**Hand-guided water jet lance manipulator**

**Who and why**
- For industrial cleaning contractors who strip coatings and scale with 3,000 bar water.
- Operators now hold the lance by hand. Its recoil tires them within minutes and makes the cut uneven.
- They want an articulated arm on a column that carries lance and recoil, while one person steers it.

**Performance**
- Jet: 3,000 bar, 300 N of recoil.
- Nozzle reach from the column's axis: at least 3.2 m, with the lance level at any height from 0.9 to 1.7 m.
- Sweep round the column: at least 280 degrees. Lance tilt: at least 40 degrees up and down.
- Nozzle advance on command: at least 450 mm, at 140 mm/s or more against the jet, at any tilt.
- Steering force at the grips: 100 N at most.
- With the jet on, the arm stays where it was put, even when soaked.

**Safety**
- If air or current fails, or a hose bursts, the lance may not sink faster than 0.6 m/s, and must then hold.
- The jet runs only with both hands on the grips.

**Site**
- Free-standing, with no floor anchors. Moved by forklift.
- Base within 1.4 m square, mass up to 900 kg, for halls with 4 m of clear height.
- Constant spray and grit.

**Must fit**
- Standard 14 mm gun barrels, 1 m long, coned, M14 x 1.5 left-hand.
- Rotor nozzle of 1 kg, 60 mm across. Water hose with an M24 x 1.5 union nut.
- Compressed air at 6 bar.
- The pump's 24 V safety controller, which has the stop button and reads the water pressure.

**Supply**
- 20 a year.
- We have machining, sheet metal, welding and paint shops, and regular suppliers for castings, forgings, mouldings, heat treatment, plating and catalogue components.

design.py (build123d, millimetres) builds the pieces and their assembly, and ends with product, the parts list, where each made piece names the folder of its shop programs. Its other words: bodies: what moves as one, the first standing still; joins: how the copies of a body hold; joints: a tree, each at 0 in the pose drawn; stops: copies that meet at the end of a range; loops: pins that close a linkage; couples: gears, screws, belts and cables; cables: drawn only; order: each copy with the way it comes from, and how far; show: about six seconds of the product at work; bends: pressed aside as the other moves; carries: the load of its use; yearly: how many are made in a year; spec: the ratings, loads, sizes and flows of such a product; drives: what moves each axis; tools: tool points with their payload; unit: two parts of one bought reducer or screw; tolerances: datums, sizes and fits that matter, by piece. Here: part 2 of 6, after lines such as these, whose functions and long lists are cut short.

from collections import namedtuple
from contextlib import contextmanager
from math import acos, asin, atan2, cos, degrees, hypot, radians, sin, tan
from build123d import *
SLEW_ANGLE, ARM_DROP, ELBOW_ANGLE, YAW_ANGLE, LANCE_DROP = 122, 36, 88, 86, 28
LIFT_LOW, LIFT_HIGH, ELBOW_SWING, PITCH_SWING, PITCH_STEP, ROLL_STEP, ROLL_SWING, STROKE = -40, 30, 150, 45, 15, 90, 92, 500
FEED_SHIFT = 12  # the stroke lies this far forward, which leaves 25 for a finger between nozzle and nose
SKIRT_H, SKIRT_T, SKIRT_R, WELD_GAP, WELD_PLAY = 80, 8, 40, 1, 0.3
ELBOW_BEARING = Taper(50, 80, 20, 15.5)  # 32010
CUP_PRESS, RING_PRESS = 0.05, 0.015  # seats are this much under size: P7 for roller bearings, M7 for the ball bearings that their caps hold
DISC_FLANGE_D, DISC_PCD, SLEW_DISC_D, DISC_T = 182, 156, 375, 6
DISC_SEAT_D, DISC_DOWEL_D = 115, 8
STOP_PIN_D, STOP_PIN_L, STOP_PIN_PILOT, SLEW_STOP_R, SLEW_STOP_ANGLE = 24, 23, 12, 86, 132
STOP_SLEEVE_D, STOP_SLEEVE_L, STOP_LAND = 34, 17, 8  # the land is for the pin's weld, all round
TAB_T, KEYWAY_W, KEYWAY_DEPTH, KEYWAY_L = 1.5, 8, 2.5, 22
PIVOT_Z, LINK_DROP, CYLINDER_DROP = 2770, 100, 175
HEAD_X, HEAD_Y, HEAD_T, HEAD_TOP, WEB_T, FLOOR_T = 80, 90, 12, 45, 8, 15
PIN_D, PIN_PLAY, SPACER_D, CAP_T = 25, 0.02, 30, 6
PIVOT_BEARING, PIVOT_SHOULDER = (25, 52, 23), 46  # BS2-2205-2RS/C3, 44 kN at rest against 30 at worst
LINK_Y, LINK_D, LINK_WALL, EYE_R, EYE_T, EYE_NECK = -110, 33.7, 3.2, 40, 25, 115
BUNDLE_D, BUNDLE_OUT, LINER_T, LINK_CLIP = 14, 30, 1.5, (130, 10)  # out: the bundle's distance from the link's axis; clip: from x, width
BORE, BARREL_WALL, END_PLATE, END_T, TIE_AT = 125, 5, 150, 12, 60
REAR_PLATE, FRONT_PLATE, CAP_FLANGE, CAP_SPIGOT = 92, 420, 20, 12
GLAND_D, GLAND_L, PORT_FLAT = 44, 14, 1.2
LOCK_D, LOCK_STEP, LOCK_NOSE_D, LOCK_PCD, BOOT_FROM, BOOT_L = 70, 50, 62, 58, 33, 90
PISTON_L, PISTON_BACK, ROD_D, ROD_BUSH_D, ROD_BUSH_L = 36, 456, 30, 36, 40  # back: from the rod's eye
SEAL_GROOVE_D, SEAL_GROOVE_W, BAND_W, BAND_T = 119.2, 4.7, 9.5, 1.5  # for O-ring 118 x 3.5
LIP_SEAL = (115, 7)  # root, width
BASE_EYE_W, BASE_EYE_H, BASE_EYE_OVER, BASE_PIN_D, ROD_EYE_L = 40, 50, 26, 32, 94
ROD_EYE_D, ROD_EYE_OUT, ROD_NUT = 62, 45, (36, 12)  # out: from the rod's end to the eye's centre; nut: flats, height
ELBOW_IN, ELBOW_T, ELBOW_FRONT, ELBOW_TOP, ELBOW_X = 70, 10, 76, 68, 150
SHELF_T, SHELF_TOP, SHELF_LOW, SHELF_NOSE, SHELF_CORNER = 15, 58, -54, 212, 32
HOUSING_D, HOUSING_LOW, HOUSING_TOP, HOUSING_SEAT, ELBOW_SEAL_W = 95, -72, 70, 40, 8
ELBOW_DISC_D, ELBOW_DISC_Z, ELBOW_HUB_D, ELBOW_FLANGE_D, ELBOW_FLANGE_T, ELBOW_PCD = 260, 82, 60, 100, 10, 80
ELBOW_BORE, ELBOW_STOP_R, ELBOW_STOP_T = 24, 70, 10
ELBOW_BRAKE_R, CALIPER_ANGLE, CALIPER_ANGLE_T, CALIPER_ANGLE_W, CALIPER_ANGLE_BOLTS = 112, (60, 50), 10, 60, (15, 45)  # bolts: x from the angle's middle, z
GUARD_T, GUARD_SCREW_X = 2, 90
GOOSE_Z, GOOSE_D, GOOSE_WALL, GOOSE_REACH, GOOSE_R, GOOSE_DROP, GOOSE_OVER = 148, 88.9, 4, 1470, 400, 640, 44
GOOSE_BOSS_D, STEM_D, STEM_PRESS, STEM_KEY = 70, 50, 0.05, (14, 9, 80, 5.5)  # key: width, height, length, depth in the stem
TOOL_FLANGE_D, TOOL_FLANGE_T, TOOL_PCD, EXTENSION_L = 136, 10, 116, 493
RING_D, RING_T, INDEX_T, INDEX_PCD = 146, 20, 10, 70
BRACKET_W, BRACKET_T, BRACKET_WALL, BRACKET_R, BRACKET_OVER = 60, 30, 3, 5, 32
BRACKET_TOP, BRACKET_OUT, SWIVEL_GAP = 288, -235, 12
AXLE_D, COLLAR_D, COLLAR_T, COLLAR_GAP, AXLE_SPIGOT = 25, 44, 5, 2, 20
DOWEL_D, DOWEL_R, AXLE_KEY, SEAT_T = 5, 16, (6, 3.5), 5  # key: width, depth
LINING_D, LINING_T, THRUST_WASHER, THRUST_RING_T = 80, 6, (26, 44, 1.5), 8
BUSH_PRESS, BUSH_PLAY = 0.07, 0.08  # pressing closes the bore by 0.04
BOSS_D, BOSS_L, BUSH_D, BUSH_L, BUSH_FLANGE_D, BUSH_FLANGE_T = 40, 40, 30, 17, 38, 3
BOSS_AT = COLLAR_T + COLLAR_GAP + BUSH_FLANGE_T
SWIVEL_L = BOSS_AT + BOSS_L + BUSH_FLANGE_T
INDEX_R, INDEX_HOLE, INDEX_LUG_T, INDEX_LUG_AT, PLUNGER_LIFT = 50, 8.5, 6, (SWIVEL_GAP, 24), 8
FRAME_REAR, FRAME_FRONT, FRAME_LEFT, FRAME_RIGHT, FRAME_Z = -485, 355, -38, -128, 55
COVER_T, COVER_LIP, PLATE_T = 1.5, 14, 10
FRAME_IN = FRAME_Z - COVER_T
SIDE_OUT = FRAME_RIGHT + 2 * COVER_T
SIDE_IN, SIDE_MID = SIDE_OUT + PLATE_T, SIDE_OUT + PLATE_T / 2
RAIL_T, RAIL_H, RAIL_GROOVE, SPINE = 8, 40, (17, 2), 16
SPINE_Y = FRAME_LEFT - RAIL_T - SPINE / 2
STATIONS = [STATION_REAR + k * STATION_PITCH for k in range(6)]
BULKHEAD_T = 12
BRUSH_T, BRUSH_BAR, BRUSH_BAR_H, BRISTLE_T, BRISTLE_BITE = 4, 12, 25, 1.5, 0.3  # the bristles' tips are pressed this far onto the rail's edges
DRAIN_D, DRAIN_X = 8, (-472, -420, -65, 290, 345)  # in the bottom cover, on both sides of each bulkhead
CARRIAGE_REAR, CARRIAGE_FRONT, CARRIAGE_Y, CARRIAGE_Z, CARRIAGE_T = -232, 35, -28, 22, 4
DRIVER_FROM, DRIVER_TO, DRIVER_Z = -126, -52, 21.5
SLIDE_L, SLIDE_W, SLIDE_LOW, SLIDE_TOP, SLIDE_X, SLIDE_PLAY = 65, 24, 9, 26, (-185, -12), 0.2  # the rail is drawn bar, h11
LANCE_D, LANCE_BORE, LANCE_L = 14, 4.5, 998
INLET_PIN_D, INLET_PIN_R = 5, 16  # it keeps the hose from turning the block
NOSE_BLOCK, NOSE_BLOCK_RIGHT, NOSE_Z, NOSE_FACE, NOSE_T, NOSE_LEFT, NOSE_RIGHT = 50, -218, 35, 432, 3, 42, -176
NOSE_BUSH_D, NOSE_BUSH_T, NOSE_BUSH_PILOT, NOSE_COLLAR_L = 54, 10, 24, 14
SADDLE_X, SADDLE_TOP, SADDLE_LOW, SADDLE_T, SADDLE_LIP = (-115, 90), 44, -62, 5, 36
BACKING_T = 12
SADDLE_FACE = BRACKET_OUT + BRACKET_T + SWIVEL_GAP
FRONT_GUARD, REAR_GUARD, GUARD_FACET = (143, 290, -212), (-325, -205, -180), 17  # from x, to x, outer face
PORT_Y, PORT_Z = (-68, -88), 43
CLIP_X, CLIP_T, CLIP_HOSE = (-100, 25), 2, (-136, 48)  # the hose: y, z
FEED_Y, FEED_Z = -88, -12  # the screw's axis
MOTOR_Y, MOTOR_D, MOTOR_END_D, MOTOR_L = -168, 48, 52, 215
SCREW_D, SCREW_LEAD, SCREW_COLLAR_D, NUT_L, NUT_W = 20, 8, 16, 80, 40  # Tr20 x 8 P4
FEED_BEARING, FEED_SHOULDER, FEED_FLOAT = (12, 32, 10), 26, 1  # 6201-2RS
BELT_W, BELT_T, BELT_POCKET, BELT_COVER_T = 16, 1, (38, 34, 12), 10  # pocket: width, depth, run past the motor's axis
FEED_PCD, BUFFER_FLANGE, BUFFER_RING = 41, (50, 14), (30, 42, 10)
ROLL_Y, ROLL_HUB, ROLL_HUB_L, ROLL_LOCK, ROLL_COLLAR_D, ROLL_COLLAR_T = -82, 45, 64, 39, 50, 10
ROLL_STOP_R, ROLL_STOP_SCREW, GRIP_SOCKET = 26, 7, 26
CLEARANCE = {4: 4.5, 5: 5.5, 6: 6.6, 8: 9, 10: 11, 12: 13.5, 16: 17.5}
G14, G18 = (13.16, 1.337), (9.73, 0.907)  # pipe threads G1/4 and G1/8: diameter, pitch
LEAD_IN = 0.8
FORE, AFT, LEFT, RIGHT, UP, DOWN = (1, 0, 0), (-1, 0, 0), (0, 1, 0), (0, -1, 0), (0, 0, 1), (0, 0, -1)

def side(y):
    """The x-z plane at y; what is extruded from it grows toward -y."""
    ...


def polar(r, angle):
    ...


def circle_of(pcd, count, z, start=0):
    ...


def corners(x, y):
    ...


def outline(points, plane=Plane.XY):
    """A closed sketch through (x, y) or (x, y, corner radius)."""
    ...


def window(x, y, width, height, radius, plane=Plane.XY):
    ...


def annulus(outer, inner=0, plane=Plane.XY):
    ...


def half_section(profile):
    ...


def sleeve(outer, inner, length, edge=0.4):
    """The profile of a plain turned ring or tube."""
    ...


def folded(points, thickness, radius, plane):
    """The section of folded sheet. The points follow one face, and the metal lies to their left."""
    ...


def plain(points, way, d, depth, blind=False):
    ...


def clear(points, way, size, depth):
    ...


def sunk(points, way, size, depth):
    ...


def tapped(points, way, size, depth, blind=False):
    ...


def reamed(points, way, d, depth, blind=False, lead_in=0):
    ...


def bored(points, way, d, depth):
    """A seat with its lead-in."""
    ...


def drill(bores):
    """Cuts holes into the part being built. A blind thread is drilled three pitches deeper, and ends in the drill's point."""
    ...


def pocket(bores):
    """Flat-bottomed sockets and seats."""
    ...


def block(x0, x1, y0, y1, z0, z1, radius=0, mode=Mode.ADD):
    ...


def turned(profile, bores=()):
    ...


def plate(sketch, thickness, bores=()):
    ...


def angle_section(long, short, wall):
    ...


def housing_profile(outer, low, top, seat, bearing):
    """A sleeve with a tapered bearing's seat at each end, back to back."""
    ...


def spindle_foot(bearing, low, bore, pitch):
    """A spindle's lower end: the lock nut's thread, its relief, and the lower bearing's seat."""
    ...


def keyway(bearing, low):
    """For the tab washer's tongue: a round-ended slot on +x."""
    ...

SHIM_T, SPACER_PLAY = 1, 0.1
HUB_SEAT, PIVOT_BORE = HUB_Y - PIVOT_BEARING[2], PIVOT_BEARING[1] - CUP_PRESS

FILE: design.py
def make_link_clip():
    """It keeps the bundle from sliding in the link"""
    with BuildPart() as clip:
        with BuildSketch(Plane.YZ.offset(LINK_CLIP[0])):
            for more, mode in ((2 * LINER_T, Mode.ADD), (0, Mode.SUBTRACT)):
                Circle((LINK_D + more) / 2, mode=mode)
                with Locations((-BUNDLE_OUT, 0)):
                    Circle((BUNDLE_D + more) / 2, mode=mode)
            with Locations((-(LINK_D - BUNDLE_D) / 4 - BUNDLE_OUT / 2, 0)):
                Rectangle(BUNDLE_OUT - (LINK_D + BUNDLE_D) / 2, 2 * LINER_T)
        extrude(amount=LINK_CLIP[1])
    return clip.part


LINK_EYE_SEAT = bored([(0, 0, EYE_T)], DOWN, PIVOT_BORE, PIVOT_BEARING[2])


def make_link_eye():
    neck = LINK_D / 2
    touch = polar(EYE_R, degrees(atan2(neck, EYE_NECK) + acos(EYE_R / hypot(neck, EYE_NECK))))
    with BuildPart() as eye:
        with BuildSketch():
            Circle(EYE_R)
            Polygon((touch[0], -touch[1]), (EYE_NECK, -neck), (EYE_NECK, neck), touch, align=None)
            Circle(PIVOT_SHOULDER / 2, mode=Mode.SUBTRACT)
        extrude(amount=EYE_T)
        drill(LINK_EYE_SEAT)
    return eye.part


# ================================================================ Balance cylinder; its turned pieces stand along z
BARREL_D = BORE + 2 * BARREL_WALL
BARREL_FROM, BARREL_TO = REAR_PLATE + END_T + CAP_FLANGE, FRONT_PLATE - CAP_FLANGE
BASE_EYE_SCREWS = [(0, y) for y in (-13, 13)]
BASE_EYE_SEAT = bored([(0, BASE_EYE_W / 2, 0)], RIGHT, BASE_PIN_D, BASE_EYE_W)
BASE_EYE_HOLES = tapped([(0, 0, BASE_EYE_H / 2)], DOWN, 8, BASE_EYE_H / 2 - BASE_PIN_D / 2 + 2) + tapped([(REAR_PLATE, y, z) for y, z in BASE_EYE_SCREWS], AFT, 10, 22, True)


def make_base_eye():
    return plate(window(0, 0, BASE_EYE_W, BASE_EYE_H, 0, Plane.YZ.offset(-BASE_EYE_OVER)), REAR_PLATE + BASE_EYE_OVER, BASE_EYE_SEAT + BASE_EYE_HOLES)


TIE_HOLES = clear([(x, y, END_T) for x, y in corners(TIE_AT, TIE_AT)], DOWN, 10, END_T)
CAP_DOWELS = [(x, 0) for x in (-45, 45)]  # they centre the barrel on the base eye
REAR_PLATE_HOLES = sunk([(x, y, END_T) for x, y in BASE_EYE_SCREWS], DOWN, 10, END_T) + reamed([(x, y, END_T) for x, y in CAP_DOWELS], DOWN, DISC_DOWEL_D, END_T)
LOCK_SCREWS = circle_of(LOCK_PCD, 4, 0, 45)
FRONT_PLATE_HOLES = sunk(LOCK_SCREWS, UP, 5, END_T)


def make_cylinder_rear_plate():
    return plate(window(0, 0, END_PLATE, END_PLATE, 14), END_T, TIE_HOLES + REAR_PLATE_HOLES)


def make_cylinder_front_plate():
    return plate(window(0, 0, END_PLATE, END_PLATE, 14), END_T, TIE_HOLES + plain([(0, 0, END_T)], DOWN, GLAND_D + 0.5, END_T) + FRONT_PLATE_HOLES)


def grooved(d, z, root, width):
    return [(d, z - width / 2), (root, z - width / 2), (root, z + width / 2), (d, z + width / 2)]


SPIGOT_D = BORE - 0.1
CAP_SEAL_Z = CAP_FLANGE + CAP_SPIGOT / 2 - 0.5
CAP_RIM = [(BARREL_D, 0, 0.5), (BARREL_D, CAP_FLANGE, 0.3), (SPIGOT_D, CAP_FLANGE), *grooved(SPIGOT_D, CAP_SEAL_Z, SEAL_GROOVE_D, SEAL_GROOVE_W), (SPIGOT_D, CAP_FLANGE + CAP_SPIGOT, 1)]
REAR_CAP = [(0, 0), *CAP_RIM, (0, CAP_FLANGE + CAP_SPIGOT)]
FRONT_CAP = [(ROD_BUSH_D, -GLAND_L, 0.8), (GLAND_D, -GLAND_L, 0.5), (GLAND_D, 0), *CAP_RIM,
             (ROD_D + 2, CAP_FLANGE + CAP_SPIGOT, 0.5), (ROD_D + 2, ROD_BUSH_L - GLAND_L), (ROD_BUSH_D, ROD_BUSH_L - GLAND_L)]
PORT_FACE = BARREL_D / 2 - PORT_FLAT  # a flat 25 wide for the sealing ring of a G1/4 fitting, ISO 1179-1
CAP_HOLES = tapped([(0, -PORT_FACE, CAP_FLANGE / 2)], LEFT, G14, 14, True) + plain([(0, -48, CAP_FLANGE + CAP_SPIGOT)], DOWN, 8, CAP_SPIGOT + CAP_FLANGE / 2, True)
REAR_CAP_HOLES = CAP_HOLES + reamed([(x, y, 0) for x, y in CAP_DOWELS], UP, DISC_DOWEL_D, 11, True)


def cylinder_cap(profile, bores):
    with BuildPart() as cap:
        revolve(half_section(profile), Axis.Z)
        block(-BORE / 2, BORE / 2, -BARREL_D, -PORT_FACE, 0, CAP_FLANGE, mode=Mode.SUBTRACT)
        drill(bores)
    return cap.part


def make_cylinder_rear_cap():
    return cylinder_cap(REAR_CAP, REAR_CAP_HOLES)


def make_cylinder_front_cap():
    return cylinder_cap(FRONT_CAP, CAP_HOLES)


CYLINDER_BARREL = [(BORE, 0, 1), (BARREL_D, 0, 0.3), (BARREL_D, BARREL_TO - BARREL_FROM, 0.3), (BORE, BARREL_TO - BARREL_FROM, 1)]


def make_cylinder_barrel():
    return turned(CYLINDER_BARREL)


PISTON_D, PISTON_SEAL_Z, PISTON_BAND_Z, PISTON_THREAD, ROD_EYE_THREAD = BORE - 0.6, 8, 23, (16, 1.5), (24, 2)
PISTON = [(0, 0), (PISTON_D, 0, 0.8), *grooved(PISTON_D, PISTON_SEAL_Z, LIP_SEAL[0], LIP_SEAL[1] + 0.5), *grooved(PISTON_D, PISTON_BAND_Z, BORE - 2 * BAND_T, BAND_W + 0.2),
          (PISTON_D, PISTON_L, 0.8), (0, PISTON_L)]
PISTON_HOLES = tapped([(0, 0, PISTON_L)], DOWN, PISTON_THREAD, 23, True)
ROD_L = PISTON_BACK - PISTON_L - ROD_EYE_OUT
PISTON_ROD = [(0, -22), (16, -22, 1.2), (16, -4), (13.6, -4), (13.6, 0), (ROD_D - 0.03, 0, 0.5), (ROD_D - 0.03, ROD_L, 1), (0, ROD_L)]
PISTON_ROD_HOLES = tapped([(0, 0, ROD_L)], DOWN, ROD_EYE_THREAD, ROD_EYE_L - ROD_EYE_OUT + 1, True)
ROD_BUSH = sleeve(ROD_BUSH_D + BUSH_PRESS, ROD_D + BUSH_PLAY - 0.01, ROD_BUSH_L, 0.6)


def make_piston():
    return turned(PISTON, PISTON_HOLES)


def make_piston_rod():
    return turned(PISTON_ROD, PISTON_ROD_HOLES)


def make_rod_bush():
    return turned(ROD_BUSH)


# ================================================================ Elbow
ANGLE_BOLTS = [(CALIPER_ANGLE_W / 2 + way * CALIPER_ANGLE_BOLTS[0], CALIPER_ANGLE_BOLTS[1]) for way in (1, -1)]
ELBOW_SIDE_HOLES = reamed([(0, y, 0) for y in (0, -LINK_DROP)], UP, PIN_D, ELBOW_T, lead_in=LEAD_IN) + tapped([(x, z, 0) for x, z in ANGLE_BOLTS], UP, 10, ELBOW_T)


def make_elbow_side():
    with BuildPart() as cheek:
        extrude(outline([(-27, 25, 30), (-2, ELBOW_TOP, 3), (ELBOW_FRONT, ELBOW_TOP, 3), (ELBOW_FRONT, -82, 4), (-27, -LINK_DROP - 43, 25)]), ELBOW_T)
        extrude(outline([(38, 20, 13), (62, -58, 16), (-20, -72, 12)]), ELBOW_T, mode=Mode.SUBTRACT)
        drill(ELBOW_SIDE_HOLES)
    return cheek.part


def make_elbow_web():
    low, top = SHELF_LOW - 6, SHELF_TOP - SHELF_T
    return plate(window(0, (top + low) / 2, 2 * ELBOW_IN, top - low, 0), WEB_T)


DISTRIBUTOR_SCREWS = [(-60, y) for y in (-44, -12)]
TOP_SHELF_HOLES = plain([(-ELBOW_STOP_R, 0, SHELF_T)], DOWN, STOP_PIN_PILOT, SHELF_T)
LOW_SHELF_HOLES = [*(tapped([(GUARD_SCREW_X - ELBOW_X, way * ELBOW_IN, SHELF_T / 2)], (0, -way, 0), 8, 10, True)[0] for way in (1, -1)),
                   *tapped([(x, y, 0) for x, y in DISTRIBUTOR_SCREWS], UP, 5, SHELF_T)]
SHELF_RIM = [(ELBOW_FRONT - ELBOW_X, -ELBOW_IN), (SHELF_NOSE - SHELF_CORNER - ELBOW_X, -ELBOW_IN), (SHELF_NOSE - ELBOW_X, SHELF_CORNER - ELBOW_IN)]
SHELF_RIM += [(x, -y) for x, y in SHELF_RIM[::-1]]


def shelf(rear, bores):
    rim = [(rear, -ELBOW_IN), *[(x, y, 5) for x, y in SHELF_RIM[1:-1]], (rear, ELBOW_IN)]
    return plate(outline(rim), SHELF_T, plain([(0, 0, SHELF_T)], DOWN, HOUSING_D + WELD_PLAY, SHELF_T) + bores)


def make_top_shelf():
    return shelf(-ELBOW_STOP_R - STOP_PIN_D / 2 - STOP_LAND, TOP_SHELF_HOLES)


def make_low_shelf():
    return shelf(SHELF_RIM[0][0], LOW_SHELF_HOLES)


ELBOW_HOUSING = housing_profile(HOUSING_D, HOUSING_LOW, HOUSING_TOP, HOUSING_SEAT, ELBOW_BEARING)


def make_elbow_housing():
    return turned(ELBOW_HOUSING)


def make_elbow_guard():
    start, top = ELBOW_FRONT + 1 - ELBOW_X, SHELF_TOP - SHELF_T - 2
    rim = [(start, ELBOW_IN), *SHELF_RIM[-2:0:-1], (start, -ELBOW_IN)]
    knee, low, high = SHELF_RIM[1][0] - 4, -122, -80
    with BuildPart() as guard:
        extrude(folded(rim, GUARD_T, 3, Plane.XY.offset(low)), top - low)
        extrude(outline([(start, low), (knee, high), (SHELF_NOSE, high), (SHELF_NOSE, low - 1), (start, low - 1)], side(HEAD_Y)), 2 * HEAD_Y, mode=Mode.SUBTRACT)
        drill(clear([(GUARD_SCREW_X - ELBOW_X, HEAD_Y, SHELF_LOW + SHELF_T / 2)], RIGHT, 8, 2 * HEAD_Y))
    return guard.part


ELBOW_SHOULDER, ELBOW_FLANGE_Z = HOUSING_SEAT + ELBOW_BEARING.width, ELBOW_DISC_Z + DISC_T
STEM_FOOT, ELBOW_SPINDLE_TOP = ELBOW_FLANGE_Z + ELBOW_FLANGE_T, GOOSE_Z + GOOSE_D / 2
KEY_SEAT, KEY_MIDDLE = STEM_D / 2 - STEM_KEY[3], ELBOW_SPINDLE_TOP - 3 - STEM_KEY[2] / 2
ELBOW_SPINDLE = [(0, HOUSING_LOW - 18)] + spindle_foot(ELBOW_BEARING, HOUSING_LOW, 0, 1.5)[1:] + [
    (ELBOW_BEARING.bore, ELBOW_SHOULDER), (ELBOW_HUB_D, ELBOW_SHOULDER, 1), (ELBOW_HUB_D, ELBOW_FLANGE_Z), (ELBOW_FLANGE_D, ELBOW_FLANGE_Z, 0.5),
    (ELBOW_FLANGE_D, STEM_FOOT, 0.5), (STEM_D + STEM_PRESS, STEM_FOOT), (STEM_D + STEM_PRESS, ELBOW_SPINDLE_TOP, 1), (0, ELBOW_SPINDLE_TOP)]
ELBOW_DOWELS = [(x, y) for x, y, _ in circle_of(ELBOW_PCD, 4, 0)]  # they carry the brake's torque, at 130 MPa
ELBOW_SPINDLE_HOLES = (plain([(0, 0, HOUSING_LOW - 18)], UP, ELBOW_BORE, GOOSE_Z + 14 - HOUSING_LOW + 18, True) + plain([(STEM_D / 2 + STEM_PRESS, 0, GOOSE_Z)], AFT, ELBOW_BORE - 2, STEM_D / 2)
                       + tapped(circle_of(ELBOW_PCD, 4, ELBOW_FLANGE_Z, 45), UP, 8, ELBOW_FLANGE_T) + reamed([(x, y, ELBOW_FLANGE_Z) for x, y in ELBOW_DOWELS], UP, DISC_DOWEL_D, ELBOW_FLANGE_T))


def key_section(size, plane):
    """A round-ended key, or its keyway, along the plane's x."""
    with BuildSketch(plane) as slot:
        SlotOverall(size[2], size[0])
    return slot.sketch


def stem_keyway():
    return key_section(STEM_KEY, Plane((0, KEY_SEAT, KEY_MIDDLE), x_dir=UP, z_dir=LEFT))


def make_stem_key():
    return plate(stem_keyway(), STEM_KEY[1])


def make_elbow_spindle():
    """Its ground stem is pressed into the gooseneck after welding, so no heat reaches the disc's flange. Weight and jet bend it with 100 MPa."""
    with BuildPart() as spindle:
        revolve(half_section(ELBOW_SPINDLE), Axis.Z)
        extrude(keyway(ELBOW_BEARING, HOUSING_LOW), 2 * KEYWAY_DEPTH, mode=Mode.SUBTRACT)
        extrude(stem_keyway(), STEM_KEY[1], mode=Mode.SUBTRACT)
        drill(ELBOW_SPINDLE_HOLES)
    return spindle.part


ELBOW_DISC_SCREWS = [(x, y) for x, y, _ in circle_of(ELBOW_PCD, 4, 0, 45)]
ELBOW_STOP_HOLES = sunk([(x, y, 0) for x, y in ELBOW_DISC_SCREWS], UP, 8, ELBOW_STOP_T) + reamed([(x, y, 0) for x, y in ELBOW_DOWELS], UP, DISC_DOWEL_D, ELBOW_STOP_T)
ELBOW_DISC_HOLES = reamed([(x, y, 0) for x, y in ELBOW_DOWELS], UP, DISC_DOWEL_D, DISC_T)


def make_elbow_disc():
    return plate(annulus(ELBOW_DISC_D, ELBOW_HUB_D + 0.4), DISC_T, clear([(x, y, DISC_T) for x, y in ELBOW_DISC_SCREWS], DOWN, 8, DISC_T) + ELBOW_DISC_HOLES)


def make_elbow_stop():
    """Either flank of its finger meets the one pin behind the housing"""
    flank = ELBOW_STOP_R * sin(radians(180 - ELBOW_SWING)) - STOP_SLEEVE_D / 2
    with BuildPart() as stop:
        with BuildSketch():
            Circle(ELBOW_FLANGE_D / 2 + 1)
            RectangleRounded(ELBOW_STOP_R, 2 * flank, 3, align=(Align.MIN, Align.CENTER))
            Circle(ELBOW_HUB_D / 2 + 0.2, mode=Mode.SUBTRACT)
        extrude(amount=ELBOW_STOP_T)
        drill(ELBOW_STOP_HOLES)
    return stop.part


# Elbow brake. Pads pressed with 13 kN hold 1,020 N m dry and 730 wet, against the jet's 440. When they slip, two dowels take their 9 kN to the brackets.
# Shims on the brackets' bolts make the welded fork up to the dowels' spacing, and the bolts are drawn tight once the dowels are in.
CALIPER_SHIM = (10, 28, SHIM_T)
ANGLE_OUT, ANGLE_TOP = ELBOW_IN + ELBOW_T + SHIM_T + CALIPER_ANGLE_T, ELBOW_TOP + CALIPER_ANGLE_T
CALIPER_SCREW, CALIPER_DOWEL_Y = (12, 44), 62  # screw: x, y
CALIPER_ENDS = CALIPER_SCREW[0], CALIPER_ANGLE_W - CALIPER_SCREW[0]
CALIPER_BRACKET_HOLES = (tapped([(ANGLE_OUT - CALIPER_SCREW[1], 0, z) for z in CALIPER_ENDS], LEFT, 10, CALIPER_ANGLE_T)
                         + reamed([(ANGLE_OUT - CALIPER_DOWEL_Y, 0, z) for z in CALIPER_ENDS], LEFT, DISC_DOWEL_D, CALIPER_ANGLE_T)
                         + clear([(0, ANGLE_TOP - z, x) for x, z in ANGLE_BOLTS], FORE, 10, CALIPER_ANGLE_T))


def make_caliper_bracket():
    """Tapped and reamed at both ends, so that it serves on either side."""
    return plate(angle_section(*CALIPER_ANGLE, CALIPER_ANGLE_T), CALIPER_ANGLE_W, CALIPER_BRACKET_HOLES)


# ================================================================ Gooseneck, extension and tool flange
GOOSE_HOLES = plain([(0, 0, GOOSE_D / 2)], DOWN, GOOSE_BOSS_D + WELD_PLAY, GOOSE_D)
GOOSE_BOSS_L, BOSS_KEYWAY = ELBOW_SPINDLE_TOP - STEM_FOOT, KEY_SEAT + STEM_KEY[1] + 0.3
GOOSE_BOSS = sleeve(GOOSE_BOSS_D, STEM_D, GOOSE_BOSS_L, 0.6)
GOOSE_BOSS_HOLES = plain([(0, -GOOSE_BOSS_D / 2, GOOSE_Z - STEM_FOOT)], LEFT, ELBOW_BORE - 2, GOOSE_BOSS_D / 4)


def make_gooseneck_boss():
    """It has no flange, so the torch reaches both its seams all round. Its bore is ground after welding"""
    with BuildPart() as boss:
        revolve(half_section(GOOSE_BOSS), Axis.Z)
        block(0, BOSS_KEYWAY, -STEM_KEY[0] / 2, STEM_KEY[0] / 2, 0, GOOSE_BOSS_L, mode=Mode.SUBTRACT)
        drill(GOOSE_BOSS_HOLES)
    return boss.part


def make_gooseneck():
    with BuildPart() as neck:
        with BuildLine(Plane.XZ) as path:
            FilletPolyline((-GOOSE_OVER, 0), (GOOSE_REACH, 0), (GOOSE_REACH, -GOOSE_DROP), radius=GOOSE_R)
        sweep(annulus(GOOSE_D, GOOSE_D - 2 * GOOSE_WALL, Plane.YZ.offset(-GOOSE_OVER)), path.line)
        drill(GOOSE_HOLES)
    return neck.part


def make_gooseneck_end():
    half = GOOSE_D / 2 + 2
    return plate(outline([(-half, -half, 6), (half, -half, 6), (half, half, 6), (-half, half, 6)]), WEB_T)


def make_gooseneck_flange():
    return plate(annulus(TOOL_FLANGE_D, 60), TOOL_FLANGE_T, clear(circle_of(TOOL_PCD, 6, TOOL_FLANGE_T), DOWN, 8, TOOL_FLANGE_T))


def make_extension_flange():
    return make_gooseneck_flange()


EXTENSION_PORT = EXTENSION_L - 76
EXTENSION_HOLES = plain([(GOOSE_D / 2, 0, EXTENSION_PORT)], AFT, 20, 3 * GOOSE_WALL)


def make_extension_tube():
    return plate(annulus(GOOSE_D, GOOSE_D - 2 * GOOSE_WALL), EXTENSION_L, EXTENSION_HOLES)


INDEX_SCREWS = circle_of(INDEX_PCD, 4, 0, 45)
TOOL_RING_HOLES = tapped(circle_of(TOOL_PCD, 6, RING_T) + [(x, y, RING_T) for x, y, _ in circle_of(INDEX_PCD, 4, 0, 45 + YAW_ANGLE)], DOWN, 8, RING_T)


def make_tool_ring():
    return plate(annulus(RING_D, 40), RING_T, TOOL_RING_HOLES)


INDEX_PLATE_HOLES = sunk(INDEX_SCREWS, UP, 8, INDEX_T) + plain(circle_of(2 * INDEX_R, 12, 0), UP, INDEX_HOLE, INDEX_T) + reamed([(DOWEL_R, 0, 0)], UP, DOWEL_D, INDEX_T)


def make_index_plate():
    with BuildPart() as index:
        with BuildSketch():
            Circle(RING_D / 2 - 1)
            Rectangle(RING_D - 20, RING_D - 20, mode=Mode.INTERSECT)
            Circle(AXLE_SPIGOT / 2 + 0.1, mode=Mode.SUBTRACT)
        extrude(amount=INDEX_T)
        drill(INDEX_PLATE_HOLES)
    return index.part


# ================================================================ Bracket and its two swivels
AXLE_NECK, AXLE_END = SWIVEL_L - 3, SWIVEL_L + 39
SWIVEL_AXLE = [(0, -4.5), (AXLE_SPIGOT - 0.05, -4.5, 0.5), (AXLE_SPIGOT - 0.05, 0), (COLLAR_D, 0, 0.5), (COLLAR_D, COLLAR_T, 0.5), (AXLE_D - PIN_PLAY, COLLAR_T), (AXLE_D - PIN_PLAY, AXLE_NECK, 0.8),
               (20, AXLE_NECK), (20, AXLE_END, 1.8), (0, AXLE_END)]
SWIVEL_AXLE_HOLES = tapped([(0, 0, -4.5)], UP, 12, 26, True) + reamed([(DOWEL_R, 0, 0)], UP, DOWEL_D, COLLAR_T)
KEY_FROM = SWIVEL_L + 0.3  # the centre of the keyway's round end


def flanged_bush(d, t):
    return [(AXLE_D + BUSH_PLAY, 0, 0.5), (d, 0, 0.3), (d, t, 0.3), (BUSH_D + BUSH_PRESS, t), (BUSH_D + BUSH_PRESS, t + BUSH_L, 0.6), (AXLE_D + BUSH_PLAY, t + BUSH_L, 0.5)]


SWIVEL_BUSH, FRICTION_BUSH = flanged_bush(BUSH_FLANGE_D, BUSH_FLANGE_T), flanged_bush(LINING_D, BOSS_AT - LINING_T)
SWIVEL_BOSS = sleeve(BOSS_D, BUSH_D, BOSS_L, 0.6)
THRUST_RING = [(20.3, AXLE_NECK - SWIVEL_L, 0.3), (AXLE_D - 0.4, AXLE_NECK - SWIVEL_L, 0.3), (AXLE_D - 0.4, 0), (COLLAR_D, 0, 0.4), (COLLAR_D, THRUST_RING_T, 0.8), (20.3, THRUST_RING_T, 0.5)]

def make_swivel_axle():
    width, depth = AXLE_KEY
    with BuildPart() as axle:
        revolve(half_section(SWIVEL_AXLE), Axis.Z)
        with BuildSketch(Plane((10 - depth, 0, AXLE_END), x_dir=UP, z_dir=FORE)):
            SlotCenterToCenter(2 * (AXLE_END - KEY_FROM), width)
        extrude(amount=depth + 1, mode=Mode.SUBTRACT)
        drill(SWIVEL_AXLE_HOLES)
    return axle.part


def make_spring_seat():
    """Its tongue keeps the turning bush from working the nut loose"""
    width, depth = AXLE_KEY
    with BuildPart() as seat:
        with BuildSketch():
            Circle(COLLAR_D / 2)
            Circle(10.15, mode=Mode.SUBTRACT)
            with Locations((10.15, 0)):
                Rectangle(2 * depth - 0.3, width - 0.8)
        extrude(amount=SEAT_T)
    return seat.part


def make_swivel_bush():
    return turned(SWIVEL_BUSH)


def make_friction_bush():
    """The pitch's lining bears on its wide flange, with 1.6 MPa"""
    return turned(FRICTION_BUSH)


def make_thrust_ring():
    """The yaw's nut draws it hard on the axle's shoulder. The bracket hangs on it with no preload, and turns with about 4 N m."""
    return turned(THRUST_RING)


def make_swivel_boss():
    return turned(SWIVEL_BOSS)


def bracket_tube(length, spare):
    """A box tube along x: its boss at 0, its mitre at -length, its outer face at z = 0."""
    with BuildPart() as tube:
        end = Plane.YZ.offset(-length)
        extrude(window(0, -BRACKET_T / 2, BRACKET_W, BRACKET_T, BRACKET_R, end), length + BRACKET_OVER)
        extrude(window(0, -BRACKET_T / 2, BRACKET_W - 2 * BRACKET_WALL, BRACKET_T - 2 * BRACKET_WALL, BRACKET_R - BRACKET_WALL, end), length + BRACKET_OVER, mode=Mode.SUBTRACT)
        extrude(outline([(-length, 0), (-length, -BRACKET_T), (BRACKET_T - length, -BRACKET_T)], side(BRACKET_W / 2)), BRACKET_W, mode=Mode.SUBTRACT)
        drill(BRACKET_SEAT + spare)
    return tube.part


BRACKET_SEAT = plain([(0, 0, 0)], DOWN, BOSS_D + WELD_PLAY, BRACKET_T)
BRACKET_ARM_HOLES = plain([(x, 0, 0) for x in (-95, -125)], DOWN, 9, BRACKET_T)
BRACKET_LEG_HOLES = plain([(x, 0, 0) for x in (-85, -115)], DOWN, 9, BRACKET_T)


def make_bracket_arm():
    return bracket_tube(-BRACKET_OUT, BRACKET_ARM_HOLES)


def make_bracket_leg():
    return bracket_tube(BRACKET_TOP, BRACKET_LEG_HOLES)


def make_bracket_end():
    return plate(window(0, 0, BRACKET_W, BRACKET_T, BRACKET_R), BRACKET_WALL)


PLUNGER_THREAD = (16, 1.5)
INDEX_LUG_HOLES = tapped([(INDEX_R, 0, INDEX_LUG_T)], DOWN, PLUNGER_THREAD, INDEX_LUG_T)


def make_index_lug():
    root, tip = BRACKET_OVER + BRACKET_WALL, INDEX_R + 15
    return plate(outline([(root, -25), (tip, -14, 10), (tip, 14, 10), (root, 25)]), INDEX_LUG_T, INDEX_LUG_HOLES)


# ================================================================ Lance module, all in its own frame
PITCH_STOP_D, PITCH_STOP_Z, PITCH_STOP_L = 20, 20, 21.5  # sleeves on the saddle's two upper screws
PITCH_STOP_X = (BRACKET_W + PITCH_STOP_D) / 2 / cos(radians(PITCH_SWING)) + PITCH_STOP_Z * tan(radians(PITCH_SWING))
SADDLE_SCREWS = [(way * x, z) for x, z in ((PITCH_STOP_X, PITCH_STOP_Z), (55, -25)) for way in (1, -1)]
SADDLE_INDEX = [(x, SADDLE_FACE, z) for x, z in (polar(INDEX_R, angle - 90) for angle in range(-PITCH_SWING, PITCH_SWING + 1, PITCH_STEP))]
SADDLE_HOLES = plain(SADDLE_INDEX, LEFT, INDEX_HOLE, SADDLE_T) + reamed([(0, SADDLE_FACE, -DOWEL_R)], LEFT, DOWEL_D, SADDLE_T) + clear([(x, SADDLE_FACE, z) for x, z in SADDLE_SCREWS], LEFT, 8, SADDLE_T)
BACKING_FACE = SADDLE_FACE + SADDLE_T
STAND_OFF = sleeve(20, CLEARANCE[8], SIDE_OUT - BACKING_FACE - BACKING_T)
PITCH_STOP = sleeve(PITCH_STOP_D, CLEARANCE[8], PITCH_STOP_L)


def make_pitch_stop():
    return turned(PITCH_STOP)


def make_saddle_backing():
    """It spreads the axle's moment, 240 N m under a hand, to the stand-offs"""
    half = [(38, -25), (46, -37, 5), (66, -37, 8), (PITCH_STOP_X + 12, 14, 8), (PITCH_STOP_X + 12, 31, 8)]
    holes = clear([(x, BACKING_FACE, z) for x, z in SADDLE_SCREWS], LEFT, 8, BACKING_T) + clear([(0, BACKING_FACE, 0)], LEFT, 12, BACKING_T)
    return plate(outline(half + [(-x, *rest) for x, *rest in half[::-1]], side(BACKING_FACE + BACKING_T)), BACKING_T, holes)


def make_saddle():
    with BuildPart() as saddle:
        extrude(folded([(SADDLE_FACE + SADDLE_LIP, SADDLE_TOP), (SADDLE_FACE, SADDLE_TOP), (SADDLE_FACE, SADDLE_LOW)], SADDLE_T, 6.5, Plane.YZ.offset(SADDLE_X[0])), SADDLE_X[1] - SADDLE_X[0])
        for x, way in zip(SADDLE_X, (1, -1)):
            extrude(outline([(x, SADDLE_LOW), (x + way * 45, SADDLE_LOW), (x, SADDLE_LOW + 18)], side(SADDLE_FACE + SADDLE_T)), SADDLE_T, mode=Mode.SUBTRACT)
        drill(SADDLE_HOLES + plain([(0, SADDLE_FACE, 0)], LEFT, AXLE_SPIGOT + 0.2, SADDLE_T))
    return saddle.part


def make_stand_off():
    return turned(STAND_OFF)


BULKHEADS = STATIONS[0], STATIONS[-1]
BULKHEAD_SCREWS = (-27, 27)
GUARD_SCREWS = [x for x0, x1, _ in (FRONT_GUARD, REAR_GUARD) for x in (x0 + 11, x1 - 11)]
SIDE_UNITS = {"Feed valve": (216, 26), "Throttle block": (-265, 0), "Supply block": (-350, -18), "Dump valve": (-165, -18)}  # x, z
SIDE_UNIT_SCREWS = [(x + dx, z) for name, (x, z) in SIDE_UNITS.items() for dx in ((-9, 9) if name in ("Supply block", "Dump valve") else (-22, 22))]
END_SCREWS = [(SIDE_MID, z) for z in (-20, 20)] + [(SPINE_Y, 0)]
BRUSH_BAR_Y, BRUSH_BAR_Z = FRAME_LEFT - COVER_T - BRUSH_T - BRUSH_BAR / 2, FRAME_IN - BRUSH_BAR / 2
CORNER_SCREWS = [(y, way * z) for y, z in ((BRUSH_BAR_Y, BRUSH_BAR_Z), (SIDE_MID, 44)) for way in (1, -1)]
BAR_SCREW_PITCH = 14  # to the second screw in each brush bar's rear end
BAR_SCREWS = [(BRUSH_BAR_Y, way * (BRUSH_BAR_Z - BAR_SCREW_PITCH)) for way in (1, -1)]


def top_screws(way):
    """In the side plate's upper (1) or lower edge (-1), for guards and hose clips."""
    return GUARD_SCREWS + list(CLIP_X) * (way > 0)


def end_tapped(points, size, depth):
    """Threads in both ends of a bar as long as the frame."""
    return tapped([(FRAME_REAR, y, z) for y, z in points], FORE, size, depth, True) + tapped([(FRAME_FRONT, y, z) for y, z in points], AFT, size, depth, True)


SIDE_PLATE_HOLES = (sunk([(x, SIDE_OUT, z) for x in BULKHEADS for z in BULKHEAD_SCREWS], LEFT, 6, PLATE_T) + tapped([(x, SIDE_OUT, z) for x, z in SADDLE_SCREWS], LEFT, 8, PLATE_T)
                    + tapped([(x, SIDE_OUT, z) for x, z in SIDE_UNIT_SCREWS], LEFT, 5, PLATE_T) + end_tapped(END_SCREWS[:2] + CORNER_SCREWS[2:], 5, 14)
                    + [bore for way in (1, -1) for bore in tapped([(x, SIDE_MID, way * FRAME_IN) for x in top_screws(way)], (0, 0, -way), 5, 11, True)])


def make_side_plate():
    return plate(window((FRAME_REAR + FRAME_FRONT) / 2, 0, FRAME_FRONT - FRAME_REAR, 2 * FRAME_IN, 0, side(SIDE_IN)), PLATE_T, SIDE_PLATE_HOLES)


COVER_SCREWS = (-72, -104)
BUFFER_SCREWS = [(FEED_Y + y, FEED_Z + z) for y, z, _ in circle_of(FEED_PCD, 3, 0, 30)]
BULKHEAD_HOLES = (tapped([(0, SIDE_IN, z) for z in BULKHEAD_SCREWS], LEFT, 6, 13, True) + clear([(-BULKHEAD_T / 2, y, z) for y, z in BUFFER_SCREWS], FORE, 4, BULKHEAD_T)
                  + [bore for way in (1, -1) for bore in tapped([(0, y, way * FRAME_IN) for y in COVER_SCREWS], (0, 0, -way), 5, 10, True)])


def make_bulkhead():
    inner = SPINE_Y - SPINE / 2
    with BuildPart() as wall:
        extrude(window((inner + SIDE_IN) / 2, 0, inner - SIDE_IN, 2 * FRAME_IN, 0, Plane.YZ.offset(-BULKHEAD_T / 2)), BULKHEAD_T)
        extrude(outline([(-95, 18, 5), (-66, 18, 5), (-66, 34, 5), (-81, 34, 3), (-81, FRAME_IN), (-95, FRAME_IN)], Plane.YZ.offset(-BULKHEAD_T / 2)), BULKHEAD_T, mode=Mode.SUBTRACT)  # for the air lines
        pocket(plain([(-BULKHEAD_T / 2, FEED_Y, FEED_Z)], FORE, SCREW_WAY, BULKHEAD_T))
        drill(BULKHEAD_HOLES)
    return wall.part


FEED_FROM, FEED_TO, SCREW_WAY = BULKHEADS[0] + BULKHEAD_T / 2, BULKHEADS[1] - BULKHEAD_T / 2, SCREW_D + 4
NUT_X = (FEED_FROM + FEED_TO) / 2 - FEED_SHIFT
BUFFER_SEAT = (FEED_TO - FEED_FROM - STROKE - NUT_L) / 2 - BUFFER_RING[2]
FLOAT_SEAT = FEED_BEARING[2] + 2 * FEED_FLOAT
BUFFER_TUBE = [(FEED_BEARING[1], 0, 0.5), (BUFFER_FLANGE[0], 0, 0.5), (*BUFFER_FLANGE, 0.5), (BUFFER_RING[1], BUFFER_FLANGE[1]), (BUFFER_RING[1], BUFFER_SEAT, 0.5), (BUFFER_RING[0], BUFFER_SEAT),
               (BUFFER_RING[0], BUFFER_SEAT + 6, 0.8), (SCREW_WAY, BUFFER_SEAT + 6, 0.5), (SCREW_WAY, FLOAT_SEAT), (FEED_BEARING[1], FLOAT_SEAT)]
BUFFER_TUBE_HOLES = tapped(circle_of(FEED_PCD, 3, 0, 30), UP, 4, 9, True)


def make_buffer_tube():
    """One at each end of the stroke, where its ring stops the nut and stalls the motor. The screw's rear bearing floats in the rear one"""
    return turned(BUFFER_TUBE, BUFFER_TUBE_HOLES)


RAIL_SCREWS = [(x, z) for x in STATIONS for z in (-4.2, 4.2)]
SPINE_HOLES = tapped([(x, FRAME_LEFT - RAIL_T, z) for x, z in RAIL_SCREWS], RIGHT, 4, SPINE) + end_tapped(END_SCREWS[2:], 5, 14)
RAIL_END_SCREWS = [(FRAME_LEFT - RAIL_T / 2, z) for z in (-14, 14)] + [(FRAME_LEFT - (RAIL_T + RAIL_GROOVE[1]) / 2, 0)]
RAIL_HOLES = (clear([(x, FRAME_LEFT - RAIL_GROOVE[1], z) for x, z in RAIL_SCREWS], RIGHT, 4, RAIL_T - RAIL_GROOVE[1])
              + tapped([(FRAME_REAR, y, z) for y, z in RAIL_END_SCREWS], FORE, 4, 12, True))
BRUSH_BAR_HOLES = tapped([(x, BRUSH_BAR / 2, 0) for x in STATIONS], RIGHT, 4, BRUSH_BAR) + end_tapped([(0, 0)], 5, 14) + tapped([(FRAME_REAR, 0, -BAR_SCREW_PITCH)], FORE, 5, 14, True)


def frame_bar(y, z, width, height, bores):
    return plate(window(y, z, width, height, 0, Plane.YZ.offset(FRAME_REAR)), FRAME_FRONT - FRAME_REAR, bores)


def make_spine():
    return frame_bar(SPINE_Y, 0, SPINE, SPINE, SPINE_HOLES)


def make_brush_bar():
    return frame_bar(0, (BRUSH_BAR - BRUSH_BAR_H) / 2, BRUSH_BAR, BRUSH_BAR_H, BRUSH_BAR_HOLES)


def make_rail():
    with BuildPart() as rail:
        block(FRAME_REAR, FRAME_FRONT, FRAME_LEFT - RAIL_T, FRAME_LEFT, -RAIL_H / 2, RAIL_H / 2)
        block(FRAME_REAR, FRAME_FRONT, FRAME_LEFT - RAIL_GROOVE[1], FRAME_LEFT, -RAIL_GROOVE[0] / 2, RAIL_GROOVE[0] / 2, mode=Mode.SUBTRACT)
        drill(RAIL_HOLES)
    return rail.part


END_PLATE_HOLES = clear([(y, z, PLATE_T) for y, z in END_SCREWS + CORNER_SCREWS], DOWN, 5, PLATE_T) + tapped([(y, PORT_Z, PLATE_T) for y in PORT_Y], DOWN, G18, PLATE_T)
ROLL_HUB_SCREWS = [(ROLL_Y + y, z) for y, z in corners(17, 17)]
REAR_END_HOLES = END_PLATE_HOLES + clear([(y, z, PLATE_T) for y, z in ROLL_HUB_SCREWS + BAR_SCREWS], DOWN, 5, PLATE_T) + clear([(y, z, PLATE_T) for y, z in RAIL_END_SCREWS], DOWN, 4, PLATE_T)


def end_plate(bores):
    return plate(window((FRAME_LEFT + FRAME_RIGHT) / 2, 0, FRAME_LEFT - FRAME_RIGHT, 2 * FRAME_Z, 3), PLATE_T, bores)


def make_front_end():
    """It traps the feed screw's fixed bearing in the nose block."""
    return end_plate(END_PLATE_HOLES + plain([(FEED_Y, FEED_Z, PLATE_T)], DOWN, FEED_SHOULDER, PLATE_T))


def make_rear_end():
    return end_plate(REAR_END_HOLES + plain([(ROLL_Y, 0, PLATE_T)], DOWN, BUSH_D + 0.3, PLATE_T))


COVER_TOP_SCREWS = [(x, y) for x in BULKHEADS for y in COVER_SCREWS]


def cover(way):
    """The top cover (1) or the bottom one (-1)."""
    rim = [(FRAME_LEFT, way * (FRAME_Z - COVER_LIP)), (FRAME_LEFT, way * FRAME_Z), (FRAME_RIGHT, way * FRAME_Z), (FRAME_RIGHT, way * (FRAME_Z - COVER_LIP))]
    with BuildPart() as sheet:
        extrude(folded(rim[::way], COVER_T, COVER_T, Plane.YZ.offset(FRAME_REAR)), FRAME_FRONT - FRAME_REAR)
        drill(cover_holes(way) + clear([(x, y, way * FRAME_Z) for x, y in COVER_TOP_SCREWS], (0, 0, -way), 5, COVER_T))
        drill(plain([(x, FEED_Y, -FRAME_Z) for x in DRAIN_X], UP, DRAIN_D, COVER_T) * (way < 0))
    return sheet.part


def cover_holes(way):
    """Those near the bends, drilled after folding."""
    return clear([(x, FRAME_LEFT, way * BRUSH_BAR_Z) for x in STATIONS], RIGHT, 4, COVER_T) + clear([(x, SIDE_MID, way * FRAME_Z) for x in top_screws(way)], (0, 0, -way), 5, COVER_T)


def make_top_cover():
    return cover(1)


def make_bottom_cover():
    return cover(-1)


def valve_guard(x0, x1, face):
    top, heel, middle = FRAME_Z + GUARD_T, SIDE_IN + 2, (x0 + x1) / 2
    rim = [(heel, top), (face + GUARD_FACET, top), (face, top - GUARD_FACET)]
    with BuildPart() as guard:
        extrude(folded(rim + [(y, -z) for y, z in rim[::-1]], GUARD_T, 3, Plane.YZ.offset(x0)), x1 - x0)
        for way in (1, -1):
            extrude(window(middle + way * (x1 - x0) / 5, 0, (x1 - x0) / 4, 24, 4, side(face + GUARD_T)), GUARD_T, mode=Mode.SUBTRACT)
            drill(clear([(x, SIDE_MID, way * top) for x in (x0 + 11, x1 - 11)], (0, 0, -way), 5, GUARD_T))
        block(x0 + 24, x1 - 24, heel + 10, face + GUARD_FACET + 22, -top, top, 4, Mode.SUBTRACT)
    return guard.part


def make_front_guard():
    return valve_guard(*FRONT_GUARD)


def make_rear_guard():
    return valve_guard(*REAR_GUARD)


NOSE_REAR = FRAME_FRONT + PLATE_T
NOSE_SCREWS = [(NOSE_REAR + 12, y) for y in (-50, NOSE_BLOCK_RIGHT + 16)]
NOSE_FRONT, NOSE_BLOCK_LEFT = NOSE_REAR + NOSE_BLOCK, FRAME_LEFT - 2
POCKET_FLOOR, POCKET_ENDS = NOSE_FRONT - BELT_POCKET[1], (FEED_Y, MOTOR_Y - BELT_POCKET[2])
SHAFTS = [(NOSE_REAR, y, FEED_Z) for y in (FEED_Y, MOTOR_Y)]
SHAFT_SEATS = bored(SHAFTS, FORE, FEED_BEARING[1] - RING_PRESS, FEED_BEARING[2])  # for the screw's bearing and the motor's pilot, bored in one set-up to the belt's centres
SHAFT_WAYS = plain(SHAFTS, FORE, FEED_SHOULDER, POCKET_FLOOR - NOSE_REAR)
MOTOR_SCREWS = [(MOTOR_Y + y, FEED_Z + z) for y, z, _ in circle_of(FEED_PCD, 4, 0, 45)]
BELT_COVER_SCREWS = [(y, z) for y in (NOSE_BLOCK_LEFT - 8, NOSE_BLOCK_RIGHT + 8) for z in (-26, 26)]
NOSE_BLOCK_HOLES = (clear([(NOSE_REAR, y, z) for y, z in END_SCREWS[1:]], FORE, 5, NOSE_BLOCK) + clear([(NOSE_REAR, *END_SCREWS[0])], FORE, 5, POCKET_FLOOR - NOSE_REAR)
                    + clear([(NOSE_REAR, y, z) for y, z in MOTOR_SCREWS], FORE, 4, POCKET_FLOOR - NOSE_REAR) + tapped([(NOSE_FRONT, y, z) for y, z in BELT_COVER_SCREWS], AFT, 5, 11, True)
                    + [bore for way in (1, -1) for bore in tapped([(x, y, way * NOSE_Z) for x, y in NOSE_SCREWS], (0, 0, -way), 5, 12, True)])
NOSE_BUSH_SCREWS = [(y, z) for y, z, _ in circle_of(40, 4, 0, 45)]
BELT_COVER_HOLES = (clear([(NOSE_FRONT, y, z) for y, z in BELT_COVER_SCREWS], FORE, 5, BELT_COVER_T)
                    + plain([(NOSE_FRONT, y, z) for y, z in END_SCREWS[1:]], FORE, 10, BELT_COVER_T))  # room for the heads of the block's screws


def make_nose_block():
    """The case of the feed's belt."""
    width, depth, _ = BELT_POCKET
    with BuildPart() as case:
        block(NOSE_REAR, NOSE_FRONT, NOSE_BLOCK_RIGHT, NOSE_BLOCK_LEFT, -NOSE_Z, NOSE_Z)
        with BuildSketch(Plane.YZ.offset(POCKET_FLOOR)):
            with Locations((sum(POCKET_ENDS) / 2, FEED_Z)):
                SlotCenterToCenter(POCKET_ENDS[0] - POCKET_ENDS[1], width)
        extrude(amount=depth, mode=Mode.SUBTRACT)
        drill(SHAFT_WAYS + SHAFT_SEATS + NOSE_BLOCK_HOLES)
    return case.part


def make_belt_cover():
    face = window((NOSE_BLOCK_LEFT + NOSE_BLOCK_RIGHT) / 2, 0, NOSE_BLOCK_LEFT - NOSE_BLOCK_RIGHT, 2 * NOSE_Z - 2, 2, Plane.YZ.offset(NOSE_FRONT))
    return plate(face, BELT_COVER_T, BELT_COVER_HOLES)


def make_nose():
    top, flat, rear = NOSE_Z + NOSE_T, NOSE_FACE - 3 * NOSE_T, NOSE_REAR + 2
    with BuildPart() as nose:
        extrude(folded([(rear, -top), (NOSE_FACE, -top), (NOSE_FACE, top), (rear, top)], NOSE_T, 4, side(NOSE_LEFT)), NOSE_LEFT - NOSE_BLOCK_RIGHT)
        extrude(outline([(NOSE_FACE, NOSE_LEFT), (flat, NOSE_LEFT), (rear + 18, -8, 8), (rear, -40, 5), (rear, -60), (rear + 38, -60, 5), (rear + 38, -110, 5), (rear, -110),
                         (rear, NOSE_BLOCK_RIGHT + 4, 5), (rear + 22, NOSE_BLOCK_RIGHT + 4, 8), (flat, NOSE_RIGHT), (NOSE_FACE, NOSE_RIGHT)], Plane.XY.offset(-top)), 2 * top, mode=Mode.INTERSECT)
        extrude(outline([(rear + 10, -186, 4), (rear + 10, -138, 4), (rear + 36, -138, 4), (rear + 30, -176, 4)], Plane.XY.offset(-top)), 2 * top, mode=Mode.SUBTRACT)
        extrude(outline([(-150, -21, 6), (-80, -21, 6), (-62, 21, 6), (-150, 21, 6)], Plane.YZ.offset(NOSE_FACE - NOSE_T)), NOSE_T, mode=Mode.SUBTRACT)
        drill(plain([(NOSE_FACE, 0, 0)], AFT, NOSE_BUSH_PILOT + 0.3, NOSE_T) + clear([(NOSE_FACE, y, z) for y, z in NOSE_BUSH_SCREWS], AFT, 4, NOSE_T)
              + clear([(x, y, top) for x, y in NOSE_SCREWS], DOWN, 5, 2 * top))
    return nose.part


NOSE_BARB_Z, NOSE_BARB_D = NOSE_BUSH_T + NOSE_COLLAR_L + 0.1, NOSE_BUSH_PILOT + 0.8  # the collar snaps over it
NOSE_BORE = LANCE_D + 1  # it steadies the barrel without fighting the rail
NOSE_BUSH = [(NOSE_BORE, -12, 1), (NOSE_BUSH_PILOT, -12, 0.8), (NOSE_BUSH_PILOT, 0), (NOSE_BUSH_D, 0, 0.5), (NOSE_BUSH_D, NOSE_BUSH_T, 2), (NOSE_BUSH_PILOT, NOSE_BUSH_T),
             (NOSE_BUSH_PILOT, NOSE_BARB_Z), (NOSE_BARB_D, NOSE_BARB_Z), (NOSE_BARB_D, NOSE_BARB_Z + 0.4), (NOSE_BUSH_PILOT - 0.4, NOSE_BARB_Z + 2), (NOSE_BORE, NOSE_BARB_Z + 2, 0.5)]
NOSE_BUSH_HOLES = tapped([(y, z, NOSE_BUSH_T) for y, z in NOSE_BUSH_SCREWS], DOWN, 4, NOSE_BUSH_T)
NOSE_COLLAR = [(NOSE_BUSH_PILOT + 0.04, 0, 0.8), (32, 0, 0.8), (32, NOSE_COLLAR_L, 0.8), (NOSE_BUSH_PILOT + 0.04, NOSE_COLLAR_L, 0.1)]


def make_nose_bush():
    return turned(NOSE_BUSH, NOSE_BUSH_HOLES)


def make_nose_collar():
    return turned(NOSE_COLLAR)


SLIDE_SCREW_Z, SLIDE_SCREW_X = 14.5, (-20, 20)
SLIDE_HOLES = (tapped([(x, CARRIAGE_Y, SLIDE_SCREW_Z) for x in SLIDE_SCREW_X], RIGHT, 4, CARRIAGE_Y - FRAME_LEFT)
               + [bore for x, d in zip((*SLIDE_SCREW_X, 0), (4, 4, 7)) for bore in plain([(x, CARRIAGE_Y - SLIDE_W / 2, SLIDE_TOP)], DOWN, d, 2, True)])
SLIDE_GROOVE = FRAME_LEFT - RAIL_T - SLIDE_PLAY, FRAME_LEFT + SLIDE_PLAY, RAIL_H / 2 + SLIDE_PLAY  # from y, to y, top


def make_slide():
    with BuildPart() as shoe:
        block(-SLIDE_L / 2, SLIDE_L / 2, CARRIAGE_Y - SLIDE_W, CARRIAGE_Y, SLIDE_LOW, SLIDE_TOP)
        block(-SLIDE_L / 2, SLIDE_L / 2, *SLIDE_GROOVE[:2], SLIDE_LOW, SLIDE_GROOVE[2], mode=Mode.SUBTRACT)
        drill(SLIDE_HOLES)
    return shoe.part


SLIDE_SCREWS = [(x + dx, way * SLIDE_SCREW_Z) for x in SLIDE_X for dx in SLIDE_SCREW_X for way in (1, -1)]
DRIVER_SCREWS = [(x, FEED_Y) for x in (DRIVER_FROM + 20, DRIVER_TO - 14)]


def make_carriage():
    t, tip, driver_top = CARRIAGE_T, CARRIAGE_Z, DRIVER_Z + CARRIAGE_T
    bend_foot = DRIVER_Z - 5
    with BuildPart() as carriage:
        extrude(folded([(CARRIAGE_REAR, tip), (CARRIAGE_REAR, CARRIAGE_Y), (CARRIAGE_FRONT, CARRIAGE_Y), (CARRIAGE_FRONT, tip)], t, 5, Plane.XY.offset(-CARRIAGE_Z)), 2 * CARRIAGE_Z)
        extrude(outline([(CARRIAGE_Y, -CARRIAGE_Z), (tip, -CARRIAGE_Z, 18), (tip, CARRIAGE_Z, 18), (CARRIAGE_Y, CARRIAGE_Z)], Plane.YZ.offset(CARRIAGE_REAR)), CARRIAGE_FRONT - CARRIAGE_REAR, mode=Mode.INTERSECT)
        block(DRIVER_FROM - 5, DRIVER_TO + 5, CARRIAGE_Y, CARRIAGE_Y + t, bend_foot - 3, CARRIAGE_Z, mode=Mode.SUBTRACT)  # bend reliefs
        extrude(folded([(CARRIAGE_Y + t, 0), (CARRIAGE_Y + t, driver_top), (FEED_Y - 14, driver_top)], t, 5, Plane.YZ.offset(DRIVER_FROM)), DRIVER_TO - DRIVER_FROM)
        drill(plain([(CARRIAGE_REAR, 0, 0)], FORE, LANCE_D + 0.3, CARRIAGE_FRONT - CARRIAGE_REAR) + clear([(x, CARRIAGE_Y + t, z) for x, z in SLIDE_SCREWS], RIGHT, 4, t)
              + clear([(x, y, driver_top) for x, y in DRIVER_SCREWS], DOWN, 6, t) + plain([(CARRIAGE_REAR, 0, INLET_PIN_R)], FORE, INLET_PIN_D + 0.2, t))
    return carriage.part


# ================================================================ Handlebar; hub and spindle stand along z, rearward
ROLL_LOCK_Z, KNOB_THREAD = ROLL_LOCK - ROLL_HUB_L, (12, 1.5)
ROLL_HUB_SEAT = bored([(0, 0, 0)], DOWN, BUSH_D, ROLL_HUB_L) + bored([(0, 0, -ROLL_HUB_L)], UP, BUSH_D, ROLL_HUB_L)
ROLL_HUB_HOLES = tapped([(x, y, -ROLL_HUB_L) for x, y in corners(17, 17)], UP, 5, 14, True) + tapped([(ROLL_HUB / 2, 0, ROLL_LOCK_Z)], AFT, KNOB_THREAD, 10)
ROLL_PLAY = 0.2  # end play, left by a pack of shims under the stop, whatever the sawn hub and the plate measure
ROLL_TIP, ROLL_TOP = -ROLL_HUB_L - PLATE_T - BUSH_FLANGE_T - ROLL_PLAY - SHIM_T, BUSH_FLANGE_T + ROLL_COLLAR_T
ROLL_SPINDLE = [(0, ROLL_TIP), (AXLE_D - PIN_PLAY, ROLL_TIP, 1), (AXLE_D - PIN_PLAY, BUSH_FLANGE_T), (ROLL_COLLAR_D, BUSH_FLANGE_T, 0.5), (ROLL_COLLAR_D, ROLL_TOP, 0.5), (0, ROLL_TOP)]
FORK_SCREWS = [(x, y) for x, y, _ in circle_of(37, 4, 0, 45)]
ROLL_STOP_SCREWS = [(x, 0) for x in (-ROLL_STOP_SCREW, ROLL_STOP_SCREW)]
ROLL_SPINDLE_HOLES = (tapped([(x, y, ROLL_TIP) for x, y in ROLL_STOP_SCREWS], UP, 6, 13, True) + tapped([(x, y, ROLL_TOP) for x, y in FORK_SCREWS], DOWN, 6, ROLL_COLLAR_T)
                      + [bore for angle in (-ROLL_STEP, 0, ROLL_STEP) for bore in plain([(*polar(AXLE_D / 2, angle), ROLL_LOCK_Z)], (*polar(-1, angle), 0), 6.2, 6, True)])


def make_roll_hub():
    return plate(window(0, 0, ROLL_HUB, ROLL_HUB, 0, Plane.XY.offset(-ROLL_HUB_L)), ROLL_HUB_L, ROLL_HUB_SEAT + ROLL_HUB_HOLES)


def make_roll_spindle():
    return turned(ROLL_SPINDLE, ROLL_SPINDLE_HOLES)


def make_roll_stop():
    """It keeps the spindle in its hub, and its sector meets the spine before the hoses wind up"""
    half = 180 - ROLL_SWING - degrees(atan2(SPINE / 2, SPINE_Y - SPINE / 2 - ROLL_Y))
    with BuildPart() as stop:
        with BuildSketch():
            Circle(ROLL_STOP_R)
            Polygon((0, 0), *[polar(3 * ROLL_STOP_R, angle - 90) for angle in (-half, 0, half)], align=None, mode=Mode.INTERSECT)
            Circle(SPACER_D / 2)
        extrude(amount=CAP_T)
        drill(clear([(x, y, CAP_T) for x, y in ROLL_STOP_SCREWS], DOWN, 6, CAP_T))
    return stop.part
